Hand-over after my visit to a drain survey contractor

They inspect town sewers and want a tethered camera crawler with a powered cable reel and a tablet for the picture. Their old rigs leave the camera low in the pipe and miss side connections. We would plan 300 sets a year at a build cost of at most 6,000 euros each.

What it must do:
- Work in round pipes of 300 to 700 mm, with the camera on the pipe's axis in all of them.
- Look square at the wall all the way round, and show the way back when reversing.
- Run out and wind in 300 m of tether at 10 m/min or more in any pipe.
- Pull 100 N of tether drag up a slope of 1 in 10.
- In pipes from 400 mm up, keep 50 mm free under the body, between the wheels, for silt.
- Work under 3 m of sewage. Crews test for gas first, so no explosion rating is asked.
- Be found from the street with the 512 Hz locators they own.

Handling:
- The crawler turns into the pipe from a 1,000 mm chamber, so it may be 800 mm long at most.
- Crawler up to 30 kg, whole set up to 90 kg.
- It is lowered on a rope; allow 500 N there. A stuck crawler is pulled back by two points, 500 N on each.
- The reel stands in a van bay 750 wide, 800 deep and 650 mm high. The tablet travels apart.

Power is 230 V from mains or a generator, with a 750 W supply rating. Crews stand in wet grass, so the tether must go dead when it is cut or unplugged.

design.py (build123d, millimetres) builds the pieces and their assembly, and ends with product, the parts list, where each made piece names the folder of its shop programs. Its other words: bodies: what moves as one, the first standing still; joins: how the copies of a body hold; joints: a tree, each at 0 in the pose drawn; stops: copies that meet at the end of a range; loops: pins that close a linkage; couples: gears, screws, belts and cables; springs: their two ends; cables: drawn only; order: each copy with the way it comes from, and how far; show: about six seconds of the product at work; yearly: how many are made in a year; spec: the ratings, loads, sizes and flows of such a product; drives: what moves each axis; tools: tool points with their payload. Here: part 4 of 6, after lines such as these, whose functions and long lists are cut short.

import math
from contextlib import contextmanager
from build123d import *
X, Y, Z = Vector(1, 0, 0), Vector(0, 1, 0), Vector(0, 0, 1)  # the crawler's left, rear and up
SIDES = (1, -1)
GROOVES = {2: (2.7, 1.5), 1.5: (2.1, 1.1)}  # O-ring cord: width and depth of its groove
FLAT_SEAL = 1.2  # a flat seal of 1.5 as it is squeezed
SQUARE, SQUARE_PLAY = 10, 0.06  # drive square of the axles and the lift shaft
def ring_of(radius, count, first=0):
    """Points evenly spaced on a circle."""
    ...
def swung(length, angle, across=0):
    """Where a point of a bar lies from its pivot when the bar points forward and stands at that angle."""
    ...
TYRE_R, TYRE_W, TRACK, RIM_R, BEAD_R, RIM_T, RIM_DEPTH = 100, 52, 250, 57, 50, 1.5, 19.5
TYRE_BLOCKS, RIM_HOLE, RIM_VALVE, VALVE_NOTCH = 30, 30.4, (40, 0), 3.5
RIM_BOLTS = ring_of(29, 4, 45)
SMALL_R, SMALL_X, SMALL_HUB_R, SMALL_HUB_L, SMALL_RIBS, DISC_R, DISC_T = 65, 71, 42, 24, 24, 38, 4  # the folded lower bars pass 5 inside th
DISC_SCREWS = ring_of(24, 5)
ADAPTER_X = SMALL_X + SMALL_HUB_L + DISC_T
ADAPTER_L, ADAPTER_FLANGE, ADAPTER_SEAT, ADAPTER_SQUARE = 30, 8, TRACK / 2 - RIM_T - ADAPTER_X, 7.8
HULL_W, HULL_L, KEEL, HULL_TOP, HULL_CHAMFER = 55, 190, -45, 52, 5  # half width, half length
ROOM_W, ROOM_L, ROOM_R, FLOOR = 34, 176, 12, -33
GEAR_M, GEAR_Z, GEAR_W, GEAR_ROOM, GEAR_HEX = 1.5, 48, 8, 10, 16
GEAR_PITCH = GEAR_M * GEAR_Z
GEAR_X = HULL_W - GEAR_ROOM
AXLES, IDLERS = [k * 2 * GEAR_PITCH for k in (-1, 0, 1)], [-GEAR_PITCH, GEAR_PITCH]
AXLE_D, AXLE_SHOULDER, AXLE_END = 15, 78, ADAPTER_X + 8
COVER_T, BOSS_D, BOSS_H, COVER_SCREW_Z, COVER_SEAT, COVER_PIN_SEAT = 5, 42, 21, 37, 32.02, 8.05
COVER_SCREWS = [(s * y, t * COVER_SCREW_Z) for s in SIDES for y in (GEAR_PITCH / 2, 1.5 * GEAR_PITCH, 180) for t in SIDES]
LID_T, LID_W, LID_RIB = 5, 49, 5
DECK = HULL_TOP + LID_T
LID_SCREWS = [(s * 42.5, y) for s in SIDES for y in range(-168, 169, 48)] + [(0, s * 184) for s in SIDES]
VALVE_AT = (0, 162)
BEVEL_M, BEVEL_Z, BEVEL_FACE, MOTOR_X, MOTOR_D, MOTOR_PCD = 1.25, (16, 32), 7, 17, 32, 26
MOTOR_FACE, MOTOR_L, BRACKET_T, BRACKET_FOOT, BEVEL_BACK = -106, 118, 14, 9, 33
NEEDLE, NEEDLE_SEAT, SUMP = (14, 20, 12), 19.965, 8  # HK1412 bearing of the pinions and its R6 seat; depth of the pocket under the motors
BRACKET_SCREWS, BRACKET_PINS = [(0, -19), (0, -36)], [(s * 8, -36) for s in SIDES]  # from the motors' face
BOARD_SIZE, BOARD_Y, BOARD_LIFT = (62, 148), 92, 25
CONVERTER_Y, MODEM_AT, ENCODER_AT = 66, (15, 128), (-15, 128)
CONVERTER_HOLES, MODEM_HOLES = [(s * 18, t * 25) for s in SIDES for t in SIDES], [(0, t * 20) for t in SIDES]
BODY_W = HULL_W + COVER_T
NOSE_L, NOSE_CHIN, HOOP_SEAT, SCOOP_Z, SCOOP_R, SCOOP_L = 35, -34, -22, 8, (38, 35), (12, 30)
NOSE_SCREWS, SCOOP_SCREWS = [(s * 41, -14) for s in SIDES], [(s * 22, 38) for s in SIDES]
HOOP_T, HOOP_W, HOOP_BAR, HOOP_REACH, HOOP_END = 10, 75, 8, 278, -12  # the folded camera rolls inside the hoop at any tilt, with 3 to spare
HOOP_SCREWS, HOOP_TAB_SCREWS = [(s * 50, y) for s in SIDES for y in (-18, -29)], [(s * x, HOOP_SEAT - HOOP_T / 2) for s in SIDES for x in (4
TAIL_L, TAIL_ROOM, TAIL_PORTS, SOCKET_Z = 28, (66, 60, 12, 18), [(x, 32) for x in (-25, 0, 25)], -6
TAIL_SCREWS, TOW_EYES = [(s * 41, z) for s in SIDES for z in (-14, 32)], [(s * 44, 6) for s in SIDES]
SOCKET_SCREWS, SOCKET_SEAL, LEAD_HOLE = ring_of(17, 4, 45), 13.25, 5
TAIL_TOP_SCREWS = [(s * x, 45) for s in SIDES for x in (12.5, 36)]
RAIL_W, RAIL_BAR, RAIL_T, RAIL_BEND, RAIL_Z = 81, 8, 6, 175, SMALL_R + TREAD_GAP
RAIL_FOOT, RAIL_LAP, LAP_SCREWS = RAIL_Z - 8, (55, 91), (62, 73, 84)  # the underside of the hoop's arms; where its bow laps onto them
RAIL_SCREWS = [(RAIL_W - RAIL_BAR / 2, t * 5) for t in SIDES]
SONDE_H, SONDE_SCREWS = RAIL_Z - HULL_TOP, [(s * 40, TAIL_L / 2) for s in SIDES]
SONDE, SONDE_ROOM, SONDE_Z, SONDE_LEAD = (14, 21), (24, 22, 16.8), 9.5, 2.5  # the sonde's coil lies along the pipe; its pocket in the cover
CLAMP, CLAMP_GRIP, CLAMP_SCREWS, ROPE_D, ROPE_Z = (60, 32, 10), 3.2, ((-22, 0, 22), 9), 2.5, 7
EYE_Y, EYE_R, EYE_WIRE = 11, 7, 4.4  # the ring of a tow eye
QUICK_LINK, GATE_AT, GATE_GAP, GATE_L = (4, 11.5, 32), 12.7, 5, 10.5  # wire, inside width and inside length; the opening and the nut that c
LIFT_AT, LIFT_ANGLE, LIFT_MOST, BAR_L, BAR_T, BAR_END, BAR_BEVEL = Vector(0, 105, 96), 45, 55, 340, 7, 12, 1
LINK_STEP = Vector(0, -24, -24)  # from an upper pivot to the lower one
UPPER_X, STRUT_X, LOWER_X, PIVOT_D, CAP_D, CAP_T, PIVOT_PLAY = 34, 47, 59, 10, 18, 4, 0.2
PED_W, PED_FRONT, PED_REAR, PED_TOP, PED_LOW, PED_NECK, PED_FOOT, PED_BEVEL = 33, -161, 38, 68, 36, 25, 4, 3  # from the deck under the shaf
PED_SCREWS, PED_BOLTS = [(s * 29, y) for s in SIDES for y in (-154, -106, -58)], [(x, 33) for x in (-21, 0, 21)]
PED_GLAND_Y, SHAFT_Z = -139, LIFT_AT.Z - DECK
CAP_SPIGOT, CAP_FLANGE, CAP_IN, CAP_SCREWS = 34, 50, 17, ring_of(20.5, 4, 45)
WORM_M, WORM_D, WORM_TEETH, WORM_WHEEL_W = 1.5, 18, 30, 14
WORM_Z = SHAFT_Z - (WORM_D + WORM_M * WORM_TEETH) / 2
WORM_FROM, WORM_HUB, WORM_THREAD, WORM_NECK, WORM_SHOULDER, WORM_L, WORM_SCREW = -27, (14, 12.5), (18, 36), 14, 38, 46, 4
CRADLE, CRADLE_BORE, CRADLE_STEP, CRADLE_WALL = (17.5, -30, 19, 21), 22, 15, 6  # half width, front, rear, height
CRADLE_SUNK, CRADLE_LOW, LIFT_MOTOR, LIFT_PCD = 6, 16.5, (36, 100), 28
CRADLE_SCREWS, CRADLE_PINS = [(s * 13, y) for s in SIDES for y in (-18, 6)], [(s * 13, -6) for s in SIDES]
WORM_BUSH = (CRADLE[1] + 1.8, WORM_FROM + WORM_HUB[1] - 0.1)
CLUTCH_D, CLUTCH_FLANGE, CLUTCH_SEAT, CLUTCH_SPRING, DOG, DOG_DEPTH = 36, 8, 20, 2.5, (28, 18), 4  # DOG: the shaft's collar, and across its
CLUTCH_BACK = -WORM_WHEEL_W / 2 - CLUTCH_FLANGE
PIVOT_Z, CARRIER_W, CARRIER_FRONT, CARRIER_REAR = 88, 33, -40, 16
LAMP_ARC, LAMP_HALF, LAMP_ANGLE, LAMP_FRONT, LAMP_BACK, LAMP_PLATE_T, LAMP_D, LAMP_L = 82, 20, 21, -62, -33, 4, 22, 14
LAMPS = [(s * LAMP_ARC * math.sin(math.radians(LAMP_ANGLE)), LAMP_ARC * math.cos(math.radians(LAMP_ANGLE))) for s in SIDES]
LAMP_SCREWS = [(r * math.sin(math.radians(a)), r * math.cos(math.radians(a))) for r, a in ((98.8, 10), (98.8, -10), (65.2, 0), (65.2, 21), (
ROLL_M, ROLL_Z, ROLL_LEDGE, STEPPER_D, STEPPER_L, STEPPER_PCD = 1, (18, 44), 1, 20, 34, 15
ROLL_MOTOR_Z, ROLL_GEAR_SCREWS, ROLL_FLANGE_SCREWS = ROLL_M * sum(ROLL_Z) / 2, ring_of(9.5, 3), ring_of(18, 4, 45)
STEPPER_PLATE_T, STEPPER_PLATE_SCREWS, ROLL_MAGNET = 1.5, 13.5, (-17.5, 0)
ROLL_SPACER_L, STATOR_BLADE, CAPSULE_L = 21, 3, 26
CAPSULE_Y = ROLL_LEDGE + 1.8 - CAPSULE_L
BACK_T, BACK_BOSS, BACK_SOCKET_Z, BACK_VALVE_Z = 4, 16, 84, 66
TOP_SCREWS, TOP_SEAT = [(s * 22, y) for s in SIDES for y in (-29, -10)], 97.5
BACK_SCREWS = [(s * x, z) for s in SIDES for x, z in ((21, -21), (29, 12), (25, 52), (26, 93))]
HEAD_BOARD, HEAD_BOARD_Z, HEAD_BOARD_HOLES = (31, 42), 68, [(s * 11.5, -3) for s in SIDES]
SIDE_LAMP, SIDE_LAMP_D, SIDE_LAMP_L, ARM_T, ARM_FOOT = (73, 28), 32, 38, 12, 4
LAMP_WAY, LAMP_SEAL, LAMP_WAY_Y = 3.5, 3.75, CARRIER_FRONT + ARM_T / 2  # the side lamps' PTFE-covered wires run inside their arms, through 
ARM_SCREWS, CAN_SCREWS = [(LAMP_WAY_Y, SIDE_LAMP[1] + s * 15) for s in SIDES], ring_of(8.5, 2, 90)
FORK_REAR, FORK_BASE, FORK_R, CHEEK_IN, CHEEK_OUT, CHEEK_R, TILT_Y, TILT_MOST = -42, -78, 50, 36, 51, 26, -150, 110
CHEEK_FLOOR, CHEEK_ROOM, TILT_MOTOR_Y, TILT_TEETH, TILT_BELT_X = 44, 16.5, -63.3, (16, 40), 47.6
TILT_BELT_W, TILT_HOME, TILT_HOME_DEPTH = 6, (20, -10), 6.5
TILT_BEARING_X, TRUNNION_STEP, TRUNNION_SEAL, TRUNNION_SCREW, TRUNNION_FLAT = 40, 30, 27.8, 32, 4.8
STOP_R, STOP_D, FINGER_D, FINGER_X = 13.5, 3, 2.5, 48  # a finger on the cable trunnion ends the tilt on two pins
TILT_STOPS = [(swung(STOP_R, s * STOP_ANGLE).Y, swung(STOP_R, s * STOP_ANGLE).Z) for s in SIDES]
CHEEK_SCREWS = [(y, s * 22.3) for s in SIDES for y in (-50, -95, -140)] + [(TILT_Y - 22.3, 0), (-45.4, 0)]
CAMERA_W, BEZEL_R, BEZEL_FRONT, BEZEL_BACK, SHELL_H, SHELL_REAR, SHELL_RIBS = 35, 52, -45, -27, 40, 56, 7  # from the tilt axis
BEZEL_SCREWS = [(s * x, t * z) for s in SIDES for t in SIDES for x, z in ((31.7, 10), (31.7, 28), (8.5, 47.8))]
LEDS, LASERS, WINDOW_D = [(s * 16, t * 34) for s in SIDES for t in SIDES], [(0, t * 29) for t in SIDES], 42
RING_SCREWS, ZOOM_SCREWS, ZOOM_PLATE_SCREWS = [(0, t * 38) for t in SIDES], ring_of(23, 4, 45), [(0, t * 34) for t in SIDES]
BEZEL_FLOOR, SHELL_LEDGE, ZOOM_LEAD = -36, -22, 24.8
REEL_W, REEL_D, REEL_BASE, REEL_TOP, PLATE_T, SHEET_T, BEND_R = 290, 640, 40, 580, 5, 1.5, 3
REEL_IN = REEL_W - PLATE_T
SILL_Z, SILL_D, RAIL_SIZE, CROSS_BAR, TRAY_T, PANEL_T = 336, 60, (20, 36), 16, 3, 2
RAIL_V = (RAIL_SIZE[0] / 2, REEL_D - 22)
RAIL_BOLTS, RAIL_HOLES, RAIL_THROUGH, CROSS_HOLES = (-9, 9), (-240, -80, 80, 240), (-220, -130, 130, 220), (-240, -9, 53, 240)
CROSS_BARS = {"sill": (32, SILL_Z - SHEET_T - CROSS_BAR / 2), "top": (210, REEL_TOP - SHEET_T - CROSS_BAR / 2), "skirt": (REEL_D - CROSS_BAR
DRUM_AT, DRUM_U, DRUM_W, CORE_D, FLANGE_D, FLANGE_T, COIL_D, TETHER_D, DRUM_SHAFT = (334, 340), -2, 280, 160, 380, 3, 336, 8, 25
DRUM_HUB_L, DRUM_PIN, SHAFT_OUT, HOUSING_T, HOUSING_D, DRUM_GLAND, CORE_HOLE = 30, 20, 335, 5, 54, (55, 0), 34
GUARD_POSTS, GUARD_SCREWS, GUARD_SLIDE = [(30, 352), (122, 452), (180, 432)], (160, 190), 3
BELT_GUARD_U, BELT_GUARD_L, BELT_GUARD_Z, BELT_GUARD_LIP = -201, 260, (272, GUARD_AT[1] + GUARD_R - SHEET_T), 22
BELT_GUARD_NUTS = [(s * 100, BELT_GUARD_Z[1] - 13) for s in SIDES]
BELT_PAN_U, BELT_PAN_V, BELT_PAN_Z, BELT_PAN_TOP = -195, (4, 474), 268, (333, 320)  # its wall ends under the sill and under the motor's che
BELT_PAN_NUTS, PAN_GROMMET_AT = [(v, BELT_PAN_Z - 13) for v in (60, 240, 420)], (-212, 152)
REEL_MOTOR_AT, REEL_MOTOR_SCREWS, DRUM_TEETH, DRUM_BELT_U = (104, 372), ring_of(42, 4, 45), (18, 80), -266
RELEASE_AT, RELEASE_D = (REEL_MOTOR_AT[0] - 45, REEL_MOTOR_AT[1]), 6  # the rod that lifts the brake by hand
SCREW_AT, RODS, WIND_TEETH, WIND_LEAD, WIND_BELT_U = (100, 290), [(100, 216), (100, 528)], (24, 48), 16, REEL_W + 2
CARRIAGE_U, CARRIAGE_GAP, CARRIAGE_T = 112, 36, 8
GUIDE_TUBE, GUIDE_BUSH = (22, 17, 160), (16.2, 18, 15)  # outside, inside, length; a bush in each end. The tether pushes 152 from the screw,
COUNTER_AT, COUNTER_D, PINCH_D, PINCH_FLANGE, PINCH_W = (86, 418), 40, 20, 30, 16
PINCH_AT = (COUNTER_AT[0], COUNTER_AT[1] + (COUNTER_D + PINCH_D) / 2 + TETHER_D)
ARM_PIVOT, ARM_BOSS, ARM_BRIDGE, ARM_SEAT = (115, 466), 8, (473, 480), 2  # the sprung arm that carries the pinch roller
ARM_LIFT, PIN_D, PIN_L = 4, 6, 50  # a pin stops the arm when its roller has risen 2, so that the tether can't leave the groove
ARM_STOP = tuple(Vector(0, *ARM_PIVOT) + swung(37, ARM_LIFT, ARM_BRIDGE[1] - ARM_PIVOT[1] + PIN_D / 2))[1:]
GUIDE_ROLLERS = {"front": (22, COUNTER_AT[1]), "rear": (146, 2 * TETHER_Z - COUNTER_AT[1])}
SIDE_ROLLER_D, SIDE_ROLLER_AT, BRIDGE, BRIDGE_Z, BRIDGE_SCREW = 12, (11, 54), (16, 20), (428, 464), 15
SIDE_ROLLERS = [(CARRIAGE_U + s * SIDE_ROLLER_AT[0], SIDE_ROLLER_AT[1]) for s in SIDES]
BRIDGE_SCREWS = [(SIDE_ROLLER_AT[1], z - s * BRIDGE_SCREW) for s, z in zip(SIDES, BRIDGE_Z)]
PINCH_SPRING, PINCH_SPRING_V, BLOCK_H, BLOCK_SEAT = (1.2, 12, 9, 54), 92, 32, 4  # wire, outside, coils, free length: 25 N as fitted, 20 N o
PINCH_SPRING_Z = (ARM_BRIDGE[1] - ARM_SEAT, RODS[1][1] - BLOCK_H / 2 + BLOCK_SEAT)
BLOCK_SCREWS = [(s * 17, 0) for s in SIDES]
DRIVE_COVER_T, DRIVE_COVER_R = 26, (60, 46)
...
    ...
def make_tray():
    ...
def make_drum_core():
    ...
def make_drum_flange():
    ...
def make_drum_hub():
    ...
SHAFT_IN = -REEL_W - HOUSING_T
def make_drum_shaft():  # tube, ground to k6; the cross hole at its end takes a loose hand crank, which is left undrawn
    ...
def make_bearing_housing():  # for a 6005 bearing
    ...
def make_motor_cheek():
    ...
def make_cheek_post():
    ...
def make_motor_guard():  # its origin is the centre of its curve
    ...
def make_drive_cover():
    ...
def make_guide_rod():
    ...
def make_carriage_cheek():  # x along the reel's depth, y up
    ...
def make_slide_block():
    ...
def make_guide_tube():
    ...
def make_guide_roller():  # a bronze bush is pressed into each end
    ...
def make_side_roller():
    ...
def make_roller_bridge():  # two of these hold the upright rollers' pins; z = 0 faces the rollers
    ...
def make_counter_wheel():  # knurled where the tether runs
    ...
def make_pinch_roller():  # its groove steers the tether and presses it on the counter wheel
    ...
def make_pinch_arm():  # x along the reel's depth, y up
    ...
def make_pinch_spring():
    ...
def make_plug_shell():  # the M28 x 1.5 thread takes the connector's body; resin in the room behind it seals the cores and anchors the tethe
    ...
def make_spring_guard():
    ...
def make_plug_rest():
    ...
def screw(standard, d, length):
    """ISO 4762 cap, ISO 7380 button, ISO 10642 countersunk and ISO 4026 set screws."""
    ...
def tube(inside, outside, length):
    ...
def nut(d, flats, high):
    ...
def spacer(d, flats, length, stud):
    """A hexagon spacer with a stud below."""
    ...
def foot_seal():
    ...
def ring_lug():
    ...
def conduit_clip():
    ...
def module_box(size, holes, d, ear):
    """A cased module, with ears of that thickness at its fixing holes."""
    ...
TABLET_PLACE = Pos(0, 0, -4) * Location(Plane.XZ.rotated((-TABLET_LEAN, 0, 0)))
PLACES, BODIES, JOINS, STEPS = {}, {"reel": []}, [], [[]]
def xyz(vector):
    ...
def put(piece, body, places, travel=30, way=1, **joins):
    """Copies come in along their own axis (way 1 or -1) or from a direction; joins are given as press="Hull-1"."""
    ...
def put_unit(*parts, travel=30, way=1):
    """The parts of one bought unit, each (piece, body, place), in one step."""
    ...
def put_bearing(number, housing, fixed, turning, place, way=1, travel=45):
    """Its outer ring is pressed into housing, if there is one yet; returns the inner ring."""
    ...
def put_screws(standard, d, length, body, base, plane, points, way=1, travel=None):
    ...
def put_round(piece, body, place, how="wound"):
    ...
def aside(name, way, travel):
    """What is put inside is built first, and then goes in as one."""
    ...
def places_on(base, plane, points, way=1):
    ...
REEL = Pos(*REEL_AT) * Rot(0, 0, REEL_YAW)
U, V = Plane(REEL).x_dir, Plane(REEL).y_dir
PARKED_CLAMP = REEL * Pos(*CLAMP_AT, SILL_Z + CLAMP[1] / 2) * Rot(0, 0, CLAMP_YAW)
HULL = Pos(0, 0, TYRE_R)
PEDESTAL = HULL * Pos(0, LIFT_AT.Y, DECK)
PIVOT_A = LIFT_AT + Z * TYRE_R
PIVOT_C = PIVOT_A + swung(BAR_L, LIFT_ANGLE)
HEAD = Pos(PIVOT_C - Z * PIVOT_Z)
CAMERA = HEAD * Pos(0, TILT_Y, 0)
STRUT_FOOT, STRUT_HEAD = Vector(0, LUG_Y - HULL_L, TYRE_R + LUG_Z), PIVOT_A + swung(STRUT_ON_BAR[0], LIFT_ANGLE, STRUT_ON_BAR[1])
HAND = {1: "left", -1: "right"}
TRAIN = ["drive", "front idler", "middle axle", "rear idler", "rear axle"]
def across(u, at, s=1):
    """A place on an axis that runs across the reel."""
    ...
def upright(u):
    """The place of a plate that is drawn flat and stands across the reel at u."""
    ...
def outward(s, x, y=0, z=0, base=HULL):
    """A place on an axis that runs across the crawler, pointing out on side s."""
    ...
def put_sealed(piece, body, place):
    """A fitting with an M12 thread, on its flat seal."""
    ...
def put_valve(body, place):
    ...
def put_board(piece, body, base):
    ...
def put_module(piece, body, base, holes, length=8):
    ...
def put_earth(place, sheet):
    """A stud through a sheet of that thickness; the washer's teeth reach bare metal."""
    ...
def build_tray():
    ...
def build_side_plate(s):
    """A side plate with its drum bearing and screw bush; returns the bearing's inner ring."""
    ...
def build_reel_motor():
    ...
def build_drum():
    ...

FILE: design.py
def build_carriage():
    left, right = CARRIAGE_U - CARRIAGE_GAP / 2, CARRIAGE_U + CARRIAGE_GAP / 2
    put_unit(("Wind screw", "wind screw", across(0, SCREW_AT)), ("Follower block", "carriage", upright(left) * Pos(*SCREW_AT)))
    cheeks = []
    for u, way in ((left - CARRIAGE_T, -1), (right, 1)):
        with aside(f"carriage cheek {way}", U * way, 420):
            cheeks.append(put("Carriage cheek", "carriage", upright(u)))
            put("Bronze bush", "carriage", across(u, COUNTER_AT), press=cheeks[-1])
    wheel = put("Counter wheel", "counter wheel", across(left + 0.2, COUNTER_AT), 60, -V)
    put("Counter shaft", "counter wheel", across(left - CARRIAGE_T, COUNTER_AT), 65, press=wheel)
    with aside("pinch arm", Z, 100):
        arm = put("Pinch arm", "pinch arm", upright(left + 0.2))
        put("Pinch roller", "pinch roller", across(CARRIAGE_U - PINCH_W / 2, PINCH_AT), 40, -Z)
        put("Roller pin", "pinch arm", across(CARRIAGE_U - 16, PINCH_AT), 40, press=arm)
    put("Arm pin", "carriage", across(CARRIAGE_U - 25, ARM_PIVOT), 60, press=cheeks[0])
    put("Pinch spring", "carriage", REEL * Pos(CARRIAGE_U, PINCH_SPRING_V, PINCH_SPRING_Z[0]), 80)
    put("Carriage pin", "carriage", across(CARRIAGE_U - PIN_L / 2, ARM_STOP), 60, press=cheeks[0])
    with aside("side rollers", -V, 70):
        lower, upper = (REEL * frame((CARRIAGE_U, SIDE_ROLLER_AT[1], z), Z * s) for s, z in zip(SIDES, BRIDGE_Z))
        bridge = put("Roller bridge", "carriage", lower)
        pins = put("Carriage pin", "carriage", places_on(REEL, top((sum(BRIDGE_Z) - PIN_L) / 2), SIDE_ROLLERS), press=bridge)
        for s, at in zip(SIDES, SIDE_ROLLERS):
            put("Side roller", f"side roller {s}", REEL * Pos(*at, BRIDGE_Z[0] + 0.3), 50)
        bridge = put("Roller bridge", "carriage", upper, way=-1)
        JOINS.extend([pin, bridge, "press"] for pin in pins)
    for s in SIDES:
        put_screws("ISO7380", 4, 16, "carriage", REEL, side(CARRIAGE_U + s * (CARRIAGE_GAP / 2 + CARRIAGE_T)), BRIDGE_SCREWS, s)
    for s, (name, at) in zip(SIDES, GUIDE_ROLLERS.items()):
        with aside(body := f"{name} guide roller", -V * s, 50):
            roller = put("Guide roller", body, across(left + 0.2, at))
            put("Bronze bush", body, [across(CARRIAGE_U + t * (CARRIAGE_GAP / 2 - 8.2), at, t) for t in SIDES], press=roller)
        put("Arm pin", "carriage", across(CARRIAGE_U - 25, at), 60, press=cheeks[0])
    for at, way in zip(RODS, (-V, Z)):
        block = put("Slide block", "carriage", upright(left) * Pos(*at), 70, way)
        with aside(f"guide tube {at[1]}", U, 120):
            pipe = put("Guide tube", "carriage", across(CARRIAGE_U, at), glue=block)  # the retaining compound sets with the rods in place, which so line the tubes up
            put("Guide bush", "carriage", [across(CARRIAGE_U + s * (GUIDE_TUBE[2] / 2 - GUIDE_BUSH[2]), at, s) for s in SIDES], press=pipe)
    bolts = [(at[0] + v, at[1] + z) for at in RODS + [SCREW_AT] for v, z in BLOCK_SCREWS]
    put_screws("ISO4762", 4, 60, "carriage", REEL, side(left - CARRIAGE_T), bolts, -1)
    put("Lock nut M4", "carriage", [across(right + CARRIAGE_T, at) for at in bolts])
    encoder = across(right + CARRIAGE_T, COUNTER_AT)
    put("Counter encoder", "carriage", encoder)
    put_screws("ISO4762", 3, 8, "carriage", encoder, top(2), ring_of(17, 2))
    put("Guide rod", "reel", [across(0, at) for at in RODS], 490)


def put_foam(piece, sheet, at=(0, 0)):
    """A strip along each side edge of a sheet, which the side plates squeeze."""
    put(piece, "reel", [REEL * Pos(s * (REEL_IN + FOAM_SQUEEZE - FOAM[0] / 2) - FOAM[0] / 2, *at) for s in SIDES], 30, (Z - V).normalized(), glue=sheet)


def build_rear_panel():
    face = front(PANEL_V + PANEL_T)
    put_foam("Panel seal", put("Rear panel", "reel", REEL), (PANEL_V, REAR_LINE[0][1] + BEND_R))
    for piece, points in PANEL_PARTS.items():
        put("Device seal", "reel", places_on(REEL, face, points, -1))
        put(piece, "reel", places_on(REEL, face.offset(-FLAT_SEAL), points, -1), 45)
        put("Panel nut", "reel", places_on(REEL, front(PANEL_V), points), 45)
    for piece, seat in zip(("Mains inlet", "Breaker"), places_on(REEL, face, [INLET_AT, RCD_AT], -1)):
        put("Inlet seal", "reel", seat)
        put(piece, "reel", seat * Pos(0, 0, FLAT_SEAL), 55)
        put_screws("ISO7380", 3, 10, "reel", seat, top(FLAT_SEAL + 3), ring_of(19, 2))
        put("Nut M3", "reel", places_on(seat, top(-PANEL_T), ring_of(19, 2), -1), 55)
    put_earth(REEL * frame((PANEL_STUD[0], PANEL_V, PANEL_STUD[1]), -Y, X), PANEL_T)
    put_screws("ISO7380", 4, 16, "reel", REEL, front(PANEL_V), [WING_AT])  # the terminal for an earth spike
    for piece, high in (("Lock washer", 0), ("Nut M4", 0.5), ("Wing nut", 3.7)):
        put(piece, "reel", places_on(REEL, front(PANEL_V + PANEL_T + high), [WING_AT], -1))


def build_bulkhead():
    wall = put("Bulkhead", "reel", REEL)
    put_foam("Bulkhead seal", wall)
    for piece, v, (u, z) in zip(("Bulkhead grommet", "Ring grommet"), BULKHEAD_V, BULKHEAD_HOLES):
        put(piece, "reel", REEL * frame((u, v, z), -Y, X), press=wall)
    put_earth(REEL * frame((BULKHEAD_STUD[0], BULKHEAD_V[1], BULKHEAD_STUD[1]), Y, -X), BULKHEAD_T)


def build_belt_guard():
    guard = REEL * Pos(BELT_GUARD_U, DRUM_AT[0]) * Rot(0, 0, 90)
    put("Clinch nut", "reel", places_on(guard, front(BELT_GUARD_W), BELT_GUARD_NUTS), press=put("Belt guard", "reel", guard))


def build_belt_pan():
    base = REEL * Pos(BELT_PAN_U, 0) * Rot(0, 0, 90)
    pan = put("Belt pan", "reel", base)
    put("Clinch nut", "reel", places_on(base, front(BELT_PAN_W - SHEET_T), BELT_PAN_NUTS), press=pan)
    put("Pan grommet", "reel", REEL * Pos(*PAN_GROMMET_AT, BELT_PAN_Z - SHEET_T), press=pan)


def build_tow_ropes():
    """The clamp stays on the tether and is screwed shut once; the eyes of its two ropes go into the crawler's quick links."""
    length, _, high = CLAMP
    halves = [PARKED_CLAMP * frame((0, 0, 0), Y * s, X) for s in SIDES]
    with aside("rope clamp", -V, 70):
        put("Rope clamp", "reel", halves, rests="Front panel-1")
        for half in halves:
            put_screws("ISO4762", 4, 12, "reel", half, top(high - 4.2), [(x, CLAMP_SCREWS[1]) for x in CLAMP_SCREWS[0]])
    put("Rope stop", "reel", [half * frame((length / 2, 0, ROPE_Z), X) for half in halves])


def build_reel():
    ends = [(v, REEL_BASE + RAIL_SIZE[1] / 2 + z) for v in RAIL_V for z in RAIL_BOLTS]
    bars = list(CROSS_BARS.values())
    build_tray()
    with aside("left side", -U, 130):
        rings = [build_side_plate(-1)]
        with aside("reel motor", U, 40):
            build_reel_motor()
        put_screws("ISO7380", 5, 12, "reel", REEL, side(-REEL_W), GUARD_POSTS, -1)
        put("Release knob", "reel", across(-REEL_W - 1, RELEASE_AT, -1))  # pulled out, it latches the brake off, and the crank turns the drum with the power gone
    put("Cross bar", "reel", [REEL * Pos(0, *at) * Rot(-90 * (name in ("skirt", "panel")), 0, 0) for name, at in CROSS_BARS.items()], 40, U)
    put_screws("ISO7380", 6, 16, "reel", REEL, side(-REEL_W), ends + bars, -1)
    with aside("bulkhead", U, [Z * 4, U * 600]):
        build_bulkhead()
    put_screws("ISO7380", 3, 6, "reel", REEL, top(REEL_BASE + FLAT_SEAL + BULKHEAD_T), FOOT_SCREWS)
    put_screws("ISO7380", 3, 5, "reel", REEL, top(BULKHEAD_TOP + BULKHEAD_T), [(u, CROSS_BARS["panel"][0]) for u in BULKHEAD_SCREWS])
    with aside("drum", U, 640):
        build_drum()
    put_round("Drum belt", "reel", upright(DRUM_BELT_U + 0.5))
    with aside("belt guard", Z, [Z * 88, V * 30, Z * 230]):
        build_belt_guard()
    put_screws("ISO7380", 4, 10, "reel", REEL, side(-REEL_W), [(DRUM_AT[0] + v, z) for v, z in BELT_GUARD_NUTS], -1)
    with aside("belt pan", -V, [-Z * 24, -V * 490]):
        build_belt_pan()
    put_screws("ISO7380", 4, 10, "reel", REEL, side(-REEL_W), BELT_PAN_NUTS, -1)
    with aside("carriage", U, 620):
        build_carriage()
    put_screws("ISO7380", 6, 16, "reel", REEL, side(-REEL_W), RODS, -1)
    with aside("right side", U, 80):
        rings.append(build_side_plate(1))
    JOINS.extend([ring, "Drum shaft-1", "press"] for ring in rings)
    put("Shaft plug", "drum", [across(SHAFT_IN, DRUM_AT), across(SHAFT_OUT, DRUM_AT, -1)], way=-1, press="Drum shaft-1")
    put_screws("ISO7380", 6, 16, "reel", REEL, side(REEL_W), ends + bars + RODS)
    put_screws("ISO7380", 5, 12, "reel", REEL, side(REEL_W), [(DRUM_AT[0], DRUM_AT[1] - 60)])
    # The screw pulley's friction hub spares the screw if the carriage is blocked: it slips at a push of about 210 N, and winding takes about 60
    for piece, body, at, tip, hub in (("Wind pulley", "drum", DRUM_AT, DRUM_SHAFT / 2, 13), ("Screw pulley", "wind screw", SCREW_AT, 6, 17)):
        put(piece, body, across(WIND_BELT_U, at), 50)
        put_screws("ISO4026", 4, 5, body, across(WIND_BELT_U, at), side(tip + 5), [(0, hub)])
    put_round("Wind belt", "reel", upright(WIND_BELT_U + 0.5))
    put("Drive cover", "reel", upright(REEL_W) * Pos(*DRUM_AT) * Rot(0, 0, DRIVE_SLOPE), 50)
    put_screws("ISO7380", 4, 30, "reel", REEL, side(REEL_W + DRIVE_COVER_T), DRIVE_COVER_SCREWS)
    for s in SIDES:
        with aside(f"transport wheel {s}", U * s, 30):
            put("Wheel bolt", "reel", across(s * REEL_W, CASTOR_AT, s))
            put("Transport wheel", f"transport wheel {s}", across(s * (REEL_W + 0.5), CASTOR_AT, s), 50, -1)
        put("Lock nut M8", "reel", across(s * REEL_IN, CASTOR_AT, -s), [U * -s * 20, Z * 40, V * 70])
    feet = [(u, RAIL_V[0] + 2) for u in RAIL_THROUGH]
    with aside("front panel", -V, 70):
        put("Clinch nut", "reel", places_on(REEL, top(FRONT_LINE[0][1]), feet), press=put("Front panel", "reel", REEL))
    put_screws("ISO4762", 4, 45, "reel", REEL, top(REEL_BASE - TRAY_T), feet, -1)
    put_screws("ISO7380", 5, 10, "reel", REEL, top(SILL_Z), [(CROSS_HOLES[3], PLUG_AT[0])])
    rests = put("Plug rest", "reel", [REEL * Pos(u, PLUG_AT[0], SILL_Z) for u in CROSS_HOLES[1:3]])
    put_screws("ISO4762", 5, 20, "reel", REEL, top(SILL_Z + 10), [(u, PLUG_AT[0]) for u in CROSS_HOLES[1:3]])
    with aside("rear panel", V, 80):
        build_rear_panel()
    put_screws("ISO7380", 5, 10, "reel", REEL, front(PANEL_V + PANEL_T), [(u, CROSS_BARS["panel"][1]) for u in CROSS_HOLES[::3]], -1)
    put_screws("ISO7380", 5, 8, "reel", REEL, top(REAR_LINE[0][1]), [(u, RAIL_V[1] + 2) for u in RAIL_HOLES])
    put("Hood", "reel", REEL, 180)
    put_screws("ISO7380", 5, 10, "reel", REEL, top(REEL_TOP), [(u, CROSS_BARS["top"][0]) for u in CROSS_HOLES[1:3]])
    buffers = [(u, CROSS_BARS["skirt"][1]) for u in CROSS_HOLES[::3]]
    put("Buffer", "reel", places_on(REEL, front(REEL_D + SHEET_T), buffers, -1))
    put_screws("ISO4762", 5, 20, "reel", REEL, front(REEL_D + SHEET_T + 10), buffers, -1)
    put("Rope ferrule", "reel", [across(FERRULE_U, (v, SILL_Z + 4)) for v in ROPE_V], 90, -V)
    with aside("tether plug", Z, [Z * 12, -V * 90]):
        plug = across(PLUG_U, PLUG_AT)
        shell = put("Plug shell", "reel", plug, rests="Front panel-1")
        put_screws("ISO4762", 4, 8, "reel", plug, front(-PLUG_SCREW_SEAT), PLUG_SCREWS, travel=32)
        put("Tether seal", "reel", plug * Pos(0, 0, PLUG_BUSH), press=shell)
        put("Plug O-ring", "reel", plug * Pos(0, 0, GROOVES[1.5][1] - 0.75), way=-1)
        put("Tether plug", "reel", plug, way=-1)
        JOINS.append([put_round("Potting", "reel", plug, "poured"), shell, "glue"])
        put_screws("ISO4026", 4, 10, "reel", plug, side(PLUG_D / 2 - 0.5), [(0, PLUG_FILLER)])
        spring = put("Spring guard", "reel", plug * Pos(0, 0, PLUG_SOCKET), glue=shell)  # set in epoxy
        JOINS.extend([spring, rest, "rests"] for rest in rests)
    build_tow_ropes()
    stand = REEL * Pos(0, TABLET_V, REEL_TOP)
    glass = stand * TABLET_PLACE * Pos(0, TABLET[1] / 2, TABLET[2] - 3)
    JOINS.append([put_unit(("Tablet", "reel", stand), ("Tablet screen", "reel", glass))[0], "Hood-1", "rests"])


def build_flank(s):
    """Bearings, axles, gears and cover of one side."""
    stations = list(zip([f"{HAND[s]} {name}" for name in TRAIN], sorted(AXLES + IDLERS)))
    axles = {}
    for body, y in stations[::2]:
        ring = put_bearing("6002", "Hull-1", "hull", body, outward(s, GEAR_X - 9, y))
        axles[body] = put("Drive axle" if y < 0 else "Axle", body, outward(s, 0, y), 50, press=ring)
        put("Axle gear", body, outward(s, GEAR_X + 0.1, y), 65)
    put("Idler pin", "hull", [outward(s, ROOM_W, y) for y in IDLERS], press="Hull-1")
    for body, y in stations[1::2]:
        with aside(body, X * s, 30):
            wheel = put("Idler gear", body, outward(s, GEAR_X + 0.1, y) * Rot(0, 0, 180 / GEAR_Z))
            put("Bronze bush", body, outward(s, GEAR_X + 1, y), press=wheel)
    flank = HULL * Rot(0, 0, 90 - 90 * s) * Pos(HULL_W, 0, 0)
    for body, y in stations[::2]:
        JOINS.append([put_bearing("6002", None, "hull", body, outward(s, HULL_W, y), travel=55), axles[body], "press"])
    put("Cover O-ring", "hull", flank, 60, X * s)  # with the hull on its side
    cover = put("Side cover", "hull", flank, 60, X * s)
    for x in (BOSS_H - 10, BOSS_H - 5):
        put("Shaft seal", "hull", [outward(s, HULL_W + x, y) for y in AXLES], 45, press=cover)
    shared = [(y, z) for y, z in COVER_SCREWS if z > 0 and abs(y - IDLERS[0]) < GEAR_PITCH]
    put_screws("ISO10642", 4, 12, "hull", HULL, side(s * BODY_W), [p for p in COVER_SCREWS if p not in shared], s)
    put("Hoop bracket", "hull", HULL * Pos(s * BODY_W, IDLERS[0], COVER_SCREW_Z) * Rot(0, 0, 90 - 90 * s), 30, X * s)
    put_screws("ISO10642", 4, 16, "hull", HULL, side(s * (BODY_W + 4)), shared, s)
    apex = outward(s, MOTOR_X, AXLES[0])
    put("Bevel wheel", stations[0][0], apex, [X * -s * 18, Z * 90])
    put_screws("ISO4026", 4, 5, stations[0][0], apex, side((SQUARE - SQUARE_PLAY) / 2 + 5), [(0, 2.5)])


def build_motors():
    base = HULL * Pos(0, MOTOR_FACE, 0)
    bracket = put("Motor bracket", "hull", base)
    for k, s in enumerate(SIDES, 1):
        face, apex = base * frame((s * MOTOR_X, 0, 0), -Y), HULL * frame((s * MOTOR_X, AXLES[0], 0), Y)
        put("Pinion bearing", "hull", face * Pos(0, 0, BRACKET_T - NEEDLE[2]), press=bracket)
        put_unit(("Drive motor", "hull", face), ("Drive motor shaft", f"{HAND[s]} pinion", face), way=-1)
        put_screws("ISO4762", 3, 20, "hull", face, top(BRACKET_T), ring_of(MOTOR_PCD / 2, 4, 45))
        put("Bevel pinion", f"{HAND[s]} pinion", apex, way=-1, glue=f"Drive motor shaft-{k}")  # the flat drives it, retaining compound keeps it on


def build_tow_eye(tail, s, x, z):
    """With the link's gate screwed back, the eye goes in at the gap and round to the upper bend."""
    hung, bend = tail * Pos(x, TAIL_L + EYE_Y, z - EYE_R + EYE_WIRE / 2) * Rot(0, 0, 90 + 90 * s), QUICK_LINK[1] / 2
    link, gate = put_unit(("Quick link", "hull", hung), ("Link gate", "hull", hung))
    put("Tow eye", "hull", places_on(tail, front(TAIL_L), [(x, z)], -1), [Z * (bend - GATE_AT), -X * s * 30], linked=link)
    STEPS[-1][-1] |= {"turn": {"at": xyz(hung.position - Z * bend), "axis": xyz(-Y * s), "angle": 90}, "aside": {gate: xyz(-Z * (GATE_GAP + 2.1))}}

def build_tail():
    base = HULL * Pos(0, HULL_L, 0)
    cap = put("Tail cap", "hull", base)
    put("Tail O-ring", "hull", base, way=-Y)
    put("Rear lamp", "hull", places_on(base, front(TAIL_L - 15), TAIL_PORTS[:2], -1), glue=cap)
    put("Rear camera", "hull", places_on(base, front(TAIL_L - 15), TAIL_PORTS[2:], -1), glue=cap)  # off the middle, it looks past the tether's plug
    put("Tail window", "hull", places_on(base, front(TAIL_L - 3), TAIL_PORTS, -1), glue=cap)
    socket = places_on(base, front(TAIL_L), [(0, SOCKET_Z)], -1)[0]
    put("Socket O-ring", "hull", socket * Pos(0, 0, 0.75 - GROOVES[1.5][1]))
    put("Tail socket", "hull", socket)
    put("Pilot resistor", "hull", base * frame((0, TAIL_L - 15.5, SOCKET_Z - 7), X), way=-Y, glue="Tail socket-1")  # across pins 5 and 6, and staked with adhesive
    put_screws("ISO4762", 3, 8, "hull", socket, top(3), SOCKET_SCREWS)
    put_screws("ISO4762", 2.5, 4, "hull", base, front(TAIL_L - 2.5), TAIL_TOP_SCREWS, -1)
    put("Lead seal", "hull", base * Pos(0, TAIL_L / 2, HULL_TOP - 10), press=cap)


def build_deck():
    lid = put("Deck lid", "hull", HULL * Pos(0, 0, HULL_TOP))
    put_valve("hull", HULL * Pos(*VALVE_AT, DECK))
    put("Lock nut M8", "hull", HULL * frame((*VALVE_AT, HULL_TOP), -Z))
    put("Cradle pin", "hull", places_on(PEDESTAL, top(-LID_T - LID_RIB), CRADLE_PINS), press=lid)
    with aside("worm drive", Z, 40):
        cradle = put("Worm cradle", "hull", PEDESTAL)
        worm, face = PEDESTAL * frame((0, WORM_FROM, WORM_Z), Y), PEDESTAL * frame((0, CRADLE[1], WORM_Z), Y, X)
        put("Thrust bush", "hull", worm * Pos(0, 0, WORM_SHOULDER), 50, -1, press=cradle)
        put("Worm", "worm", worm, 50, -1)
        put("Worm bush", "hull", PEDESTAL * frame((0, WORM_BUSH[0], WORM_Z), Y), way=-1, press=cradle)
        put_unit(("Lift motor", "hull", face), ("Lift motor shaft", "worm", face * Rot(0, 0, -90)), way=-1)
        put_screws("ISO4762", 3, 50, "hull", face, top(CRADLE_STEP - CRADLE[1]), ring_of(LIFT_PCD / 2, 2))
        put_screws("ISO4026", 4, 4, "worm", worm, side(6.5), [(0, WORM_SCREW)])
        put("Home sensor", "hull", PEDESTAL * Pos(CLUTCH_BACK + CLUTCH_FLANGE / 2, 0, CRADLE_LOW), glue=cradle)
    put_screws("ISO4762", 3, 10, "hull", PEDESTAL, top(-LID_T - LID_RIB), CRADLE_SCREWS, -1)
    with aside("pedestal", Z, 80):
        pedestal = put("Pedestal", "hull", PEDESTAL)
        middle, shaft = PEDESTAL * frame((0, 0, SHAFT_Z), X), PEDESTAL * frame((0, 0, SHAFT_Z), X, swung(1, LIFT_ANGLE))
        with aside("clutch", -Z, 70):  # set on the bench to slip at 26 N m, and locked with strong threadlocker
            hub = put("Clutch hub", "upper bars", shaft)
            put("Magnet", "upper bars", shaft * frame((0, CLUTCH_D / 2 - 2.2, CLUTCH_BACK + CLUTCH_FLANGE / 2), Y), glue=hub)
            put("Worm wheel", "upper bars", middle)
            put("Disc spring", "upper bars", middle * Pos(0, 0, WORM_WHEEL_W / 2))
            put("Limiter nut", "upper bars", middle * Pos(0, 0, WORM_WHEEL_W / 2 + CLUTCH_SPRING))
        spindle = put("Lift shaft", "upper bars", shaft, 80, -1)
        for s in SIDES:
            seat = outward(s, CAP_IN, 0, SHAFT_Z, PEDESTAL)
            with aside(f"{HAND[s]} bearing cap", X * s, 40):
                cap = put("Bearing cap", "hull", seat)
                JOINS.append([put_bearing("6902", cap, "hull", "upper bars", seat, -1), spindle, "press"])
                put("Shaft seal", "hull", seat * Pos(0, 0, PED_W - CAP_IN - 5), press=cap)
                put_round("Cap O-ring", "hull", seat * Pos(0, 0, 9.5), "opened")
            put_screws("ISO10642", 3, 8, "hull", seat, top(PED_W - CAP_IN), CAP_SCREWS)
        put("Pedestal O-ring", "hull", PEDESTAL, way=-1)
        put_sealed("Gland", "hull", PEDESTAL * Pos(0, PED_GLAND_Y, PED_LOW))
    put_screws("ISO4762", 3, 10, "hull", PEDESTAL, top(PED_FOOT), PED_SCREWS)
    put_screws("ISO4762", 3, 40, "hull", PEDESTAL, top(35), PED_BOLTS)


def build_camera():
    shell = put("Camera shell", "camera", CAMERA)
    put("Magnet", "camera", outward(-1, CAMERA_W - 2.4, *TILT_HOME, CAMERA), glue=shell)
    plate = CAMERA * frame((0, SHELL_LEDGE, 0), -Y, X)
    with aside("zoom block", -Y, 70):
        put("Zoom block", "camera", plate)
        put("Zoom plate", "camera", plate)
        put_screws("ISO4762", 2, 6, "camera", plate, top(STEPPER_PLATE_T), ZOOM_SCREWS)
        put("Zoom grommet", "camera", plate * Pos(0, ZOOM_LEAD))
    put_screws("ISO4762", 2.5, 8, "camera", plate, top(STEPPER_PLATE_T), ZOOM_PLATE_SCREWS)


def build_bezel():
    put("Bezel O-ring", "camera", CAMERA, way=-Y)
    with aside("bezel", -Y, 30):
        bezel = put("Bezel", "camera", CAMERA)
        put("Camera window", "camera", CAMERA * frame((0, BEZEL_FRONT + 4, 0), -Y), glue=bezel)
        put("LED lens", "camera", places_on(CAMERA, front(BEZEL_FLOOR), LEDS), glue=bezel)
        put("Laser", "camera", places_on(CAMERA, front(BEZEL_FLOOR), LASERS), glue=bezel)
        put("Ring spacer", "camera", places_on(CAMERA, front(BEZEL_FLOOR), RING_SCREWS, -1))
        put("LED ring", "camera", CAMERA * frame((0, BEZEL_FLOOR + 4.6, 0), -Y, X), way=-1)
        put_screws("ISO4762", 2, 8, "camera", CAMERA, front(BEZEL_FLOOR + 4.6), RING_SCREWS, -1)
    put_screws("ISO4762", 2.5, 16, "camera", CAMERA, front(BEZEL_FRONT + 8), BEZEL_SCREWS)


def put_stepper(name, body, face, turn=0):
    put_unit(("Stepper", body, face), (f"{name} stepper shaft", f"{name.lower()} motor", face * Rot(0, 0, turn)))
    put("Stepper plate", body, face)
    put_screws("ISO4762", 2, 6, body, face, top(STEPPER_PLATE_T), ring_of(STEPPER_PCD / 2, 2))


def build_fork():
    fork = put("Fork", "fork", HEAD)
    put("Home sensor", "fork", outward(-1, CHEEK_FLOOR - TILT_HOME_DEPTH, *TILT_HOME, CAMERA), glue=fork)
    put("Stop pin", "fork", [outward(-1, CHEEK_FLOOR - 5, *at, CAMERA) for at in TILT_STOPS], press=fork)
    for s in SIDES:
        put("Tilt seal", "fork", outward(s, TILT_BEARING_X - 3.2, base=CAMERA), press=fork)
    with aside("camera", -Y, 100):
        build_camera()
    axis = lambda s: CAMERA * frame((0, 0, 0), X * s, -Y)
    for s in SIDES:
        with aside(f"{HAND[s]} trunnion", X * s, 35):
            pin = put("Drive trunnion" if s > 0 else "Cable trunnion", "camera", axis(s))
            JOINS.append([put_bearing("6801", None, "fork", "camera", outward(s, TILT_BEARING_X, base=CAMERA), -1), pin, "press"])
            put_round("Trunnion O-ring", "camera", axis(s) * Pos(0, 0, TRUNNION_SEAL), "opened")
            if s < 0:
                put("Stop finger", "camera", axis(s) * frame((STOP_R + 1 - 10, 0, FINGER_X), X), press=pin)
        put_screws("ISO4026", 3, 6, "camera", axis(s), side(TRUNNION_FLAT + 6), [(0, TRUNNION_SCREW)], travel=25)
    build_bezel()
    face = outward(1, CHEEK_FLOOR, TILT_MOTOR_Y, base=HEAD)
    with aside("tilt motor", X, 50):
        put_stepper("Tilt", "fork", face)
        put("Tilt motor pulley", "tilt motor", face * Pos(0, 0, TILT_BELT_X - CHEEK_FLOOR), glue="Tilt stepper shaft-1")  # on both pulleys the flat drives, and retaining compound keeps them on
    put_screws("ISO4762", 2.5, 8, "fork", face, top(STEPPER_PLATE_T), ring_of(STEPPER_PLATE_SCREWS, 2))
    put("Tilt pulley", "camera", axis(1) * Pos(0, 0, TILT_BELT_X), glue="Drive trunnion-1")
    put_round("Tilt belt", "fork", HEAD * Location(side(TILT_BELT_X + 0.1)))
    for s in SIDES:
        cheek = HEAD * Rot(0, 90 - 90 * s, 0) * Pos(CHEEK_OUT, 0, 0)
        put("Cheek O-ring", "fork", cheek, way=X * s)
        put("Cheek cover", "fork", cheek, way=X * s)
        put_screws("ISO4762", 2.5, 8, "fork", cheek, side(2), CHEEK_SCREWS)
    shaft = HEAD * frame((0, FORK_REAR, 0), Y)
    put("Flange O-ring", "fork", shaft * Pos(0, 0, -4 - GROOVES[1.5][1] + 0.75))
    put("Roll shaft", "fork", shaft)
    put_screws("ISO10642", 3, 10, "fork", shaft, top(0), ROLL_FLANGE_SCREWS)


def build_head():
    carrier = put("Carrier", "carrier", HEAD)
    along = lambda y, z=0: HEAD * frame((0, y, z), Y)
    rings = [put_bearing("6805", carrier, "carrier", "fork", along(CARRIER_FRONT + 6), -1)]
    put("Roll spacer", "fork", along(ROLL_LEDGE - 7 - ROLL_SPACER_L), 50)
    rings.append(put_bearing("6805", carrier, "carrier", "fork", along(ROLL_LEDGE - 7)))
    put_screws("ISO4762", 3, 5, "carrier", HEAD, top(TOP_SEAT), TOP_SCREWS)
    put("Roll seal", "carrier", along(CARRIER_FRONT), way=-1, press=carrier)
    put("Lamp", "carrier", places_on(HEAD, front(LAMP_FRONT + LAMP_L), LAMPS), glue=carrier)
    put("Lamp O-ring", "carrier", HEAD, way=-Y)
    plate = put("Lamp plate", "carrier", HEAD * Pos(0, LAMP_FRONT, 0), way=-Y)
    put("Lamp window", "carrier", places_on(HEAD, front(LAMP_FRONT - LAMP_PLATE_T + 2.6), LAMPS), glue=plate)
    put_screws("ISO4762", 2.5, 8, "carrier", HEAD, front(LAMP_FRONT - 2), LAMP_SCREWS)
    for s in SIDES:
        arm = HEAD * Pos(s * CARRIER_W, CARRIER_FRONT, SIDE_LAMP[1]) * Rot(0, 90 - 90 * s, 0)
        can, sunk = HEAD * frame((s * SIDE_LAMP[0], CARRIER_FRONT, SIDE_LAMP[1]), -Y, X * s), GROOVES[1.5][1] - 0.75
        with aside(f"{HAND[s]} side lamp", X * s, 30):
            put("Lamp arm", "carrier", arm)
            put("Arm O-ring", "carrier", [can * Pos(0, 0, -sunk), outward(-s, -CARRIER_W - sunk, LAMP_WAY_Y, SIDE_LAMP[1], HEAD)])
            lamp = put("Side lamp", "carrier", can)
            put_screws("ISO4762", 3, 20, "carrier", can, top(-ARM_T), CAN_SCREWS, -1)
            put("Lamp", "carrier", can * Pos(0, 0, SIDE_LAMP_L - 2.6 - LAMP_L), glue=lamp)
            put("Lamp window", "carrier", can * Pos(0, 0, SIDE_LAMP_L - 2.6), glue=lamp)
        put_screws("ISO4762", 3, 10, "carrier", HEAD, side(s * (CARRIER_W + ARM_FOOT)), ARM_SCREWS, s)
    with aside("fork", -Y, 80):
        build_fork()
    JOINS.extend([ring, "Roll shaft-1", "press"] for ring in rings)
    capsule, _ = put_unit(("Roll slip ring", "fork", along(CAPSULE_Y)), ("Roll slip ring stator", "carrier", along(ROLL_LEDGE - 3)), travel=40)
    put("Home sensor", "carrier", along(ROLL_LEDGE, -21), glue=carrier)
    face, turn = HEAD * frame((0, ROLL_LEDGE, ROLL_MOTOR_Z), Y, X), 180 / ROLL_Z[0] - 90
    with aside("roll motor", Y, 55):
        put_stepper("Roll", "carrier", face, turn)
        pinion = face * Rot(0, 0, turn) * Pos(0, 0, 4.5)
        put("Roll pinion", "roll motor", pinion)
        put_screws("ISO4026", 3, 4, "roll motor", pinion, side(5.5), [(0, 7.3)])
    put_screws("ISO4762", 2.5, 8, "carrier", face, top(STEPPER_PLATE_T), ring_of(STEPPER_PLATE_SCREWS, 2))
    with aside("roll gear", Y, 30):
        wheel = put("Roll gear", "fork", along(ROLL_LEDGE))
        put("Magnet", "fork", along(ROLL_LEDGE) * Pos(*ROLL_MAGNET, 4.5), way=-1, glue=wheel)
    put_screws("ISO10642", 3, 12, "fork", along(ROLL_LEDGE), top(9), ROLL_GEAR_SCREWS)
    put("Carrier O-ring", "carrier", HEAD, way=Y)
    with aside("carrier cover", Y, 30):
        back = HEAD * Pos(0, CARRIER_REAR, 0)
        put("Carrier cover", "carrier", back)
        board = back * frame((0, -5, HEAD_BOARD_Z), -Y, X)
        put("Head spacer", "carrier", places_on(board, top(-5), HEAD_BOARD_HOLES))
        put("Head board", "carrier", board)
        put_screws("ISO4762", 2.5, 12, "carrier", board, top(1.6), HEAD_BOARD_HOLES)
        put_sealed("Head socket", "carrier", along(CARRIER_REAR + BACK_BOSS, BACK_SOCKET_Z))
        put_valve("carrier", along(CARRIER_REAR + BACK_BOSS, BACK_VALVE_Z))
    JOINS.append([capsule, "Roll shaft-1", "glue"])
    put_screws("ISO4762", 3, 10, "carrier", back, front(BACK_T), BACK_SCREWS, -1)
    put("Head plug", "carrier", along(CARRIER_REAR + BACK_BOSS + FLAT_SEAL, BACK_SOCKET_Z))


def put_cap(body, s, x, at, length):
    place = frame(at + X * s * (x + BAR_T), X * s) * Pos(0, 0, PIVOT_PLAY if length > 12 else 0)
    put("Pivot cap", body, place)
    put_screws("ISO10642", 5, length, body, place, top(CAP_T), MID)


def build_lift(s):
    hand, out = HAND[s], lambda at, x: frame(at + X * s * x, X * s)
    bar = lambda at, x: frame(at + X * (s * x + (s > 0) * BAR_T), -X, swung(1, LIFT_ANGLE))
    lower = [PIVOT_A + LINK_STEP, PIVOT_C + LINK_STEP]
    put("Short sleeve", "carrier", out(PIVOT_C, CARRIER_W))
    with aside(f"{hand} upper bar", X * s, 40):
        upper = put("Upper bar", "upper bars", bar(PIVOT_A, UPPER_X))
        put("Pivot bush", "upper bars", out(PIVOT_C, UPPER_X), press=upper)
    put_screws("ISO4762", 3, 16, "upper bars", bar(PIVOT_A, UPPER_X), front(7), [(-16, BAR_T / 2)], -1)
    put_cap("upper bars", s, UPPER_X, PIVOT_A, 12)
    put_cap("carrier", s, UPPER_X, PIVOT_C, 20)
    for body, at in (("hull", STRUT_FOOT), ("upper bars", STRUT_HEAD)):
        put("Strut sleeve", body, out(at, UPPER_X + BAR_T))
    line, eye = (STRUT_HEAD - STRUT_FOOT).normalized(), X * s * (STRUT_X + BAR_T / 2 + PIVOT_PLAY / 2)
    put_unit(("Strut cylinder", f"{hand} strut", frame(STRUT_FOOT + eye, line, X)), ("Strut rod", f"{hand} strut rod", frame(STRUT_HEAD + eye, -line, X)), way=X * s)
    put_cap("hull", s, STRUT_X, STRUT_FOOT, 25)
    put_cap("upper bars", s, STRUT_X, STRUT_HEAD, 25)
    for body, at in zip(("hull", "carrier"), lower):
        put("Long sleeve", body, out(at, PED_W))
    with aside(f"{hand} lower bar", X * s, 40):
        link = put("Lower bar", f"{hand} lower bar", bar(lower[0], LOWER_X + PIVOT_PLAY / 2))
        put("Pivot bush", f"{hand} lower bar", [out(at, LOWER_X + PIVOT_PLAY / 2) for at in lower], press=link)
    for body, at in zip(("hull", "carrier"), lower):
        put_cap(body, s, LOWER_X, at, 45)


def build_wheel(s, body, y):
    hub = outward(s, SMALL_X, y)
    with aside(f"{body} small wheel", X * s, 45):
        core = put("Small hub", body, hub)
        put("Small tyre", body, hub, 40, glue=core)
        put("Hub disc", body, hub * Pos(0, 0, SMALL_HUB_L))
        put_screws("ISO4762", 3, 8, body, hub, top(SMALL_HUB_L + DISC_T - 2), DISC_SCREWS)
    face = outward(s, ADAPTER_X, y)
    if y:  # for small pipes this wheel and its spacer come off, and the cap goes straight on the axle
        with aside(f"{body} wheel", X * s, 50):
            middle = outward(s, TRACK / 2, y)
            JOINS.append([*put_unit(("Tyre", body, middle), ("Tube valve", body, middle * Pos(*RIM_VALVE))), "glue"])  # it comes vulcanised to the tube
            put("Rim half", body, [middle, middle * Rot(180, 0, 0)], 40)
            put("Wheel adapter", body, face, 45, -1)
            put("Rim washer", body, places_on(middle, top(RIM_T), RIM_BOLTS))
            put_screws("ISO4762", 6, 12, body, middle, top(RIM_T + 1.6), RIM_BOLTS)
        put("Axle spacer", body, outward(s, AXLE_END, y), 45)
        face *= Pos(0, 0, ADAPTER_L)
    put("Hub cap", body, face)
    put_screws("ISO7380", 6, 16, body, face, top(11), MID)


def build_crawler():
    put("Hull", "hull", HULL)
    for s in SIDES:
        build_flank(s)
    with aside("drive motors", Z, [Y * 50, Z * 100]):
        build_motors()
    put("Bracket pin", "hull", places_on(HULL * Pos(0, MOTOR_FACE, 0), top(FLOOR - 7), BRACKET_PINS), 100, press="Hull-1")
    put_screws("ISO4762", 4, 16, "hull", HULL * Pos(0, MOTOR_FACE, 0), top(FLOOR + BRACKET_FOOT), BRACKET_SCREWS)
    put_module("Converter", "hull", HULL * Pos(0, CONVERTER_Y, FLOOR), CONVERTER_HOLES)
    put_module("Modem", "hull", HULL * Pos(*MODEM_AT, FLOOR), MODEM_HOLES)
    put_module("Video encoder", "hull", HULL * Pos(*ENCODER_AT, FLOOR), MODEM_HOLES)
    put_board("Drive board", "hull", HULL * Pos(0, BOARD_Y, FLOOR))
    tail, nose = HULL * Pos(0, HULL_L, 0), HULL * Pos(0, -HULL_L, 0)
    with aside("tail", Y, 30):
        build_tail()
    put_screws("ISO4762", 4, 30, "hull", tail, front(TAIL_L - 5), TAIL_SCREWS, -1)
    put("Hoop sleeve", "hull", places_on(tail, top(HULL_TOP), SONDE_SCREWS))
    put("Sonde gasket", "hull", tail * Pos(0, 0, HULL_TOP))
    with aside("sonde", Z, 30):
        seat = tail * Pos(0, 0, HULL_TOP + FLAT_SEAL)
        cover = put("Sonde cover", "hull", seat)
        sonde = put("Sonde", "hull", seat * frame((0, (TAIL_L - SONDE[1]) / 2, SONDE_Z), Y), way=-Z)
        resin = put_round("Sonde potting", "hull", seat, "poured")
        JOINS.extend([resin, other, "glue"] for other in (cover, sonde))
    put("Nose", "hull", nose, way=-Y)
    put_screws("ISO4762", 4, 35, "hull", nose, front(7 - NOSE_L), NOSE_SCREWS)
    put_screws("ISO7380", 4, 12, "hull", nose, front(SCOOP_L[1] - NOSE_L), SCOOP_SCREWS)
    put("Front hoop", "hull", nose * Pos(0, 0, HOOP_SEAT - HOOP_T), way=-1)
    put_screws("ISO4762", 4, 16, "hull", nose, top(HOOP_SEAT - HOOP_T), HOOP_SCREWS, -1)
    put_screws("ISO7380", 3, 30, "hull", nose, front(-NOSE_L), HOOP_TAB_SCREWS)
    put("Lid O-ring", "hull", HULL)
    with aside("deck", Z, 40):
        build_deck()
    put_screws("ISO10642", 4, 12, "hull", HULL, top(DECK), LID_SCREWS, travel=120)
    with aside("head", Z, 30):
        build_head()
    for s in SIDES:
        build_lift(s)
    with aside("rear hoop", Z, [Z * 12, Y * 60 + Z * 30]):
        put("Rear hoop", "hull", HULL * Pos(0, 0, RAIL_Z))
        put("Hoop arm", "hull", [HULL * Location(side(s * (RAIL_W - RAIL_BAR / 2) - RAIL_BAR / 2)) for s in SIDES], way=-Z)
        put_screws("ISO10642", 3, 12, "hull", HULL, top(RAIL_Z + RAIL_T), [(s * (RAIL_W - RAIL_BAR / 2), y) for s in SIDES for y in LAP_SCREWS])
    put_screws("ISO4762", 4, 35, "hull", tail, top(RAIL_Z + RAIL_T), SONDE_SCREWS)
    put_screws("ISO4762", 3, 20, "hull", HULL, top(RAIL_Z + RAIL_T), [(s * x, IDLERS[0] + y) for s in SIDES for x, y in RAIL_SCREWS])
    for s in SIDES:
        for name, y in zip(TRAIN[::2], AXLES):
            build_wheel(s, f"{HAND[s]} {name}", y)
    for s, at in zip(SIDES, TOW_EYES):
        with aside(f"{HAND[s]} tow eye", Y, 40):
            build_tow_eye(tail, s, *at)


def placed(piece, shape):
    return [place * shape for place in PLACES[piece]]


build_reel()
with aside("crawler", X, 400):
    build_crawler()

if __name__ == "__main__":
    assembly = Compound(children=[
        *placed("Tray", make_tray()),  # Tray
        *placed("Base rail", make_base_rail()),  # Base rail
        *placed("Drive board", make_drive_board()),  # Drive board
        *placed("Reel board", make_reel_board()),  # Reel board
        *placed("Left plate", make_left_plate()),  # Left plate
        *placed("Bearing housing", make_bearing_housing()),  # Bearing housing
        *placed("Motor cheek", make_motor_cheek()),  # Motor cheek
        *placed("Cheek post", make_cheek_post()),  # Cheek post
        *placed("Motor guard", make_motor_guard()),  # Motor guard
        *placed("Cross bar", make_cross_bar()),  # Cross bar
        *placed("Bulkhead", make_bulkhead()),  # Bulkhead
        *placed("Drum core", make_drum_core()),  # Drum core
        *placed("Drum flange", make_drum_flange()),  # Drum flange
        *placed("Drum hub", make_drum_hub()),  # Drum hub
        *placed("Drum shaft", make_drum_shaft()),  # Drum shaft
        *placed("Belt guard", make_belt_guard()),  # Belt guard
        *placed("Belt pan", make_belt_pan()),  # Belt pan
        *placed("Carriage cheek", make_carriage_cheek()),  # Carriage cheek
        *placed("Slide block", make_slide_block()),  # Slide block
        *placed("Counter wheel", make_counter_wheel()),  # Counter wheel
        *placed("Pinch roller", make_pinch_roller()),  # Pinch roller
        *placed("Pinch arm", make_pinch_arm()),  # Pinch arm
        *placed("Pinch spring", make_pinch_spring()),  # Pinch spring
        *placed("Guide rod", make_guide_rod()),  # Guide rod
        *placed("Guide tube", make_guide_tube()),  # Guide tube
        *placed("Guide roller", make_guide_roller()),  # Guide roller
        *placed("Side roller", make_side_roller()),  # Side roller
        *placed("Roller bridge", make_roller_bridge()),  # Roller bridge
        *placed("Right plate", make_right_plate()),  # Right plate
        *placed("Drive cover", make_drive_cover()),  # Drive cover
        *placed("Front panel", make_front_panel()),  # Front panel
        *placed("Plug rest", make_plug_rest()),  # Plug rest
        *placed("Rear panel", make_rear_panel()),  # Rear panel
        *placed("Hood", make_hood()),  # Hood
        *placed("Plug shell", make_plug_shell()),  # Plug shell
        *placed("Spring guard", make_spring_guard()),  # Spring guard
        *placed("Hull", make_hull()),  # Hull
        *placed("Drive axle", make_drive_axle()),  # Drive axle
        *placed("Axle gear", make_axle_gear()),  # Axle gear
        *placed("Axle", make_axle()),  # Axle
        *placed("Idler gear", make_idler_gear()),  # Idler gear
        *placed("Side cover", make_side_cover()),  # Side cover
        *placed("Hoop bracket", make_hoop_bracket()),  # Hoop bracket
        *placed("Motor bracket", make_motor_bracket()),  # Motor bracket
        *placed("Tail cap", make_tail_cap()),  # Tail cap
        *placed("Nose", make_nose()),  # Nose
        *placed("Front hoop", make_front_hoop()),  # Front hoop
        *placed("Deck lid", make_deck_lid()),  # Deck lid
        *placed("Worm cradle", make_worm_cradle()),  # Worm cradle
        *placed("Worm", make_worm()),  # Worm
        *placed("Worm bush", make_worm_bush()),  # Worm bush
        *placed("Pedestal", make_pedestal()),  # Pedestal
        *placed("Clutch hub", make_clutch_hub()),  # Clutch hub
        *placed("Lift shaft", make_lift_shaft()),  # Lift shaft
        *placed("Bearing cap", make_bearing_cap()),  # Bearing cap
        *placed("Carrier", make_carrier()),  # Carrier
        *placed("Lamp plate", make_lamp_plate()),  # Lamp plate
        *placed("Lamp arm", make_lamp_arm()),  # Lamp arm
        *placed("Side lamp", make_side_lamp()),  # Side lamp
        *placed("Fork", make_fork()),  # Fork
        *placed("Camera shell", make_camera_shell()),  # Camera shell
        *placed("Zoom plate", make_zoom_plate()),  # Zoom plate
        *placed("Bezel", make_bezel()),  # Bezel
        *placed("LED ring", make_led_ring()),  # LED ring
        *placed("Drive trunnion", make_drive_trunnion()),  # Drive trunnion
        *placed("Cable trunnion", make_cable_trunnion()),  # Cable trunnion
        *placed("Stepper plate", make_stepper_plate()),  # Stepper plate
        *placed("Cheek cover", make_cheek_cover()),  # Cheek cover
        *placed("Roll shaft", make_roll_shaft()),  # Roll shaft
        *placed("Roll spacer", make_roll_spacer()),  # Roll spacer
        *placed("Roll pinion", make_roll_pinion()),  # Roll pinion
        *placed("Roll gear", make_roll_gear()),  # Roll gear
        *placed("Carrier cover", make_carrier_cover()),  # Carrier cover
        *placed("Head board", make_head_board()),  # Head board
        *placed("Short sleeve", make_short_sleeve()),  # Short sleeve
        *placed("Upper bar", make_upper_bar()),  # Upper bar
        *placed("Pivot cap", make_pivot_cap()),  # Pivot cap
        *placed("Strut sleeve", make_strut_sleeve()),  # Strut sleeve
        *placed("Long sleeve", make_long_sleeve()),  # Long sleeve
        *placed("Lower bar", make_lower_bar()),  # Lower bar
        *placed("Sonde cover", make_sonde_cover()),  # Sonde cover
        *placed("Sonde gasket", make_sonde_gasket()),  # Sonde gasket
        *placed("Hoop arm", make_hoop_arm()),  # Hoop arm
        *placed("Rear hoop", make_rear_hoop()),  # Rear hoop
        *placed("Small hub", make_small_hub()),  # Small hub
        *placed("Small tyre", make_small_tyre()),  # Small tyre
        *placed("Hub disc", make_hub_disc()),  # Hub disc
        *placed("Rim half", make_rim_half()),  # Rim half

        *placed("Wheel adapter", make_wheel_adapter()),  # Wheel adapter
        *placed("Hub cap", make_hub_cap()),  # Hub cap
        *placed("Rope clamp", make_rope_clamp()),  # Rope clamp
        *placed("Power supply", module_box((237, 100, 41), SUPPLY_HOLES, 4, 0)),  # Power supply
        *placed("Earth stud", screw("ISO7380", 4, 12)),  # Earth stud
        *placed("Lock washer", tube(4.3, 8, 0.5)),  # Lock washer
        *placed("Earth lug", ring_lug()),  # Earth lug
        *placed("Nut M4", nut(4, 7, 3.2)),  # Nut M4
        *placed("Conduit clip", conduit_clip()),  # Conduit clip
        *placed("Booster", module_box((58, 61, 13), CONVERTER_HOLES, 3, 3)),  # Booster
        *placed("Router", module_box((28, 52, 22), MODEM_HOLES, 3, 3)),  # Router
        *placed("Insulation monitor", module_box((28, 52, 22), MODEM_HOLES, 3, 3)),  # Insulation monitor
        *placed("Foot seal", foot_seal()),  # Foot seal
        *placed("Board spacer", spacer(3, 5.5, BOARD_LIFT, 4)),  # Board spacer
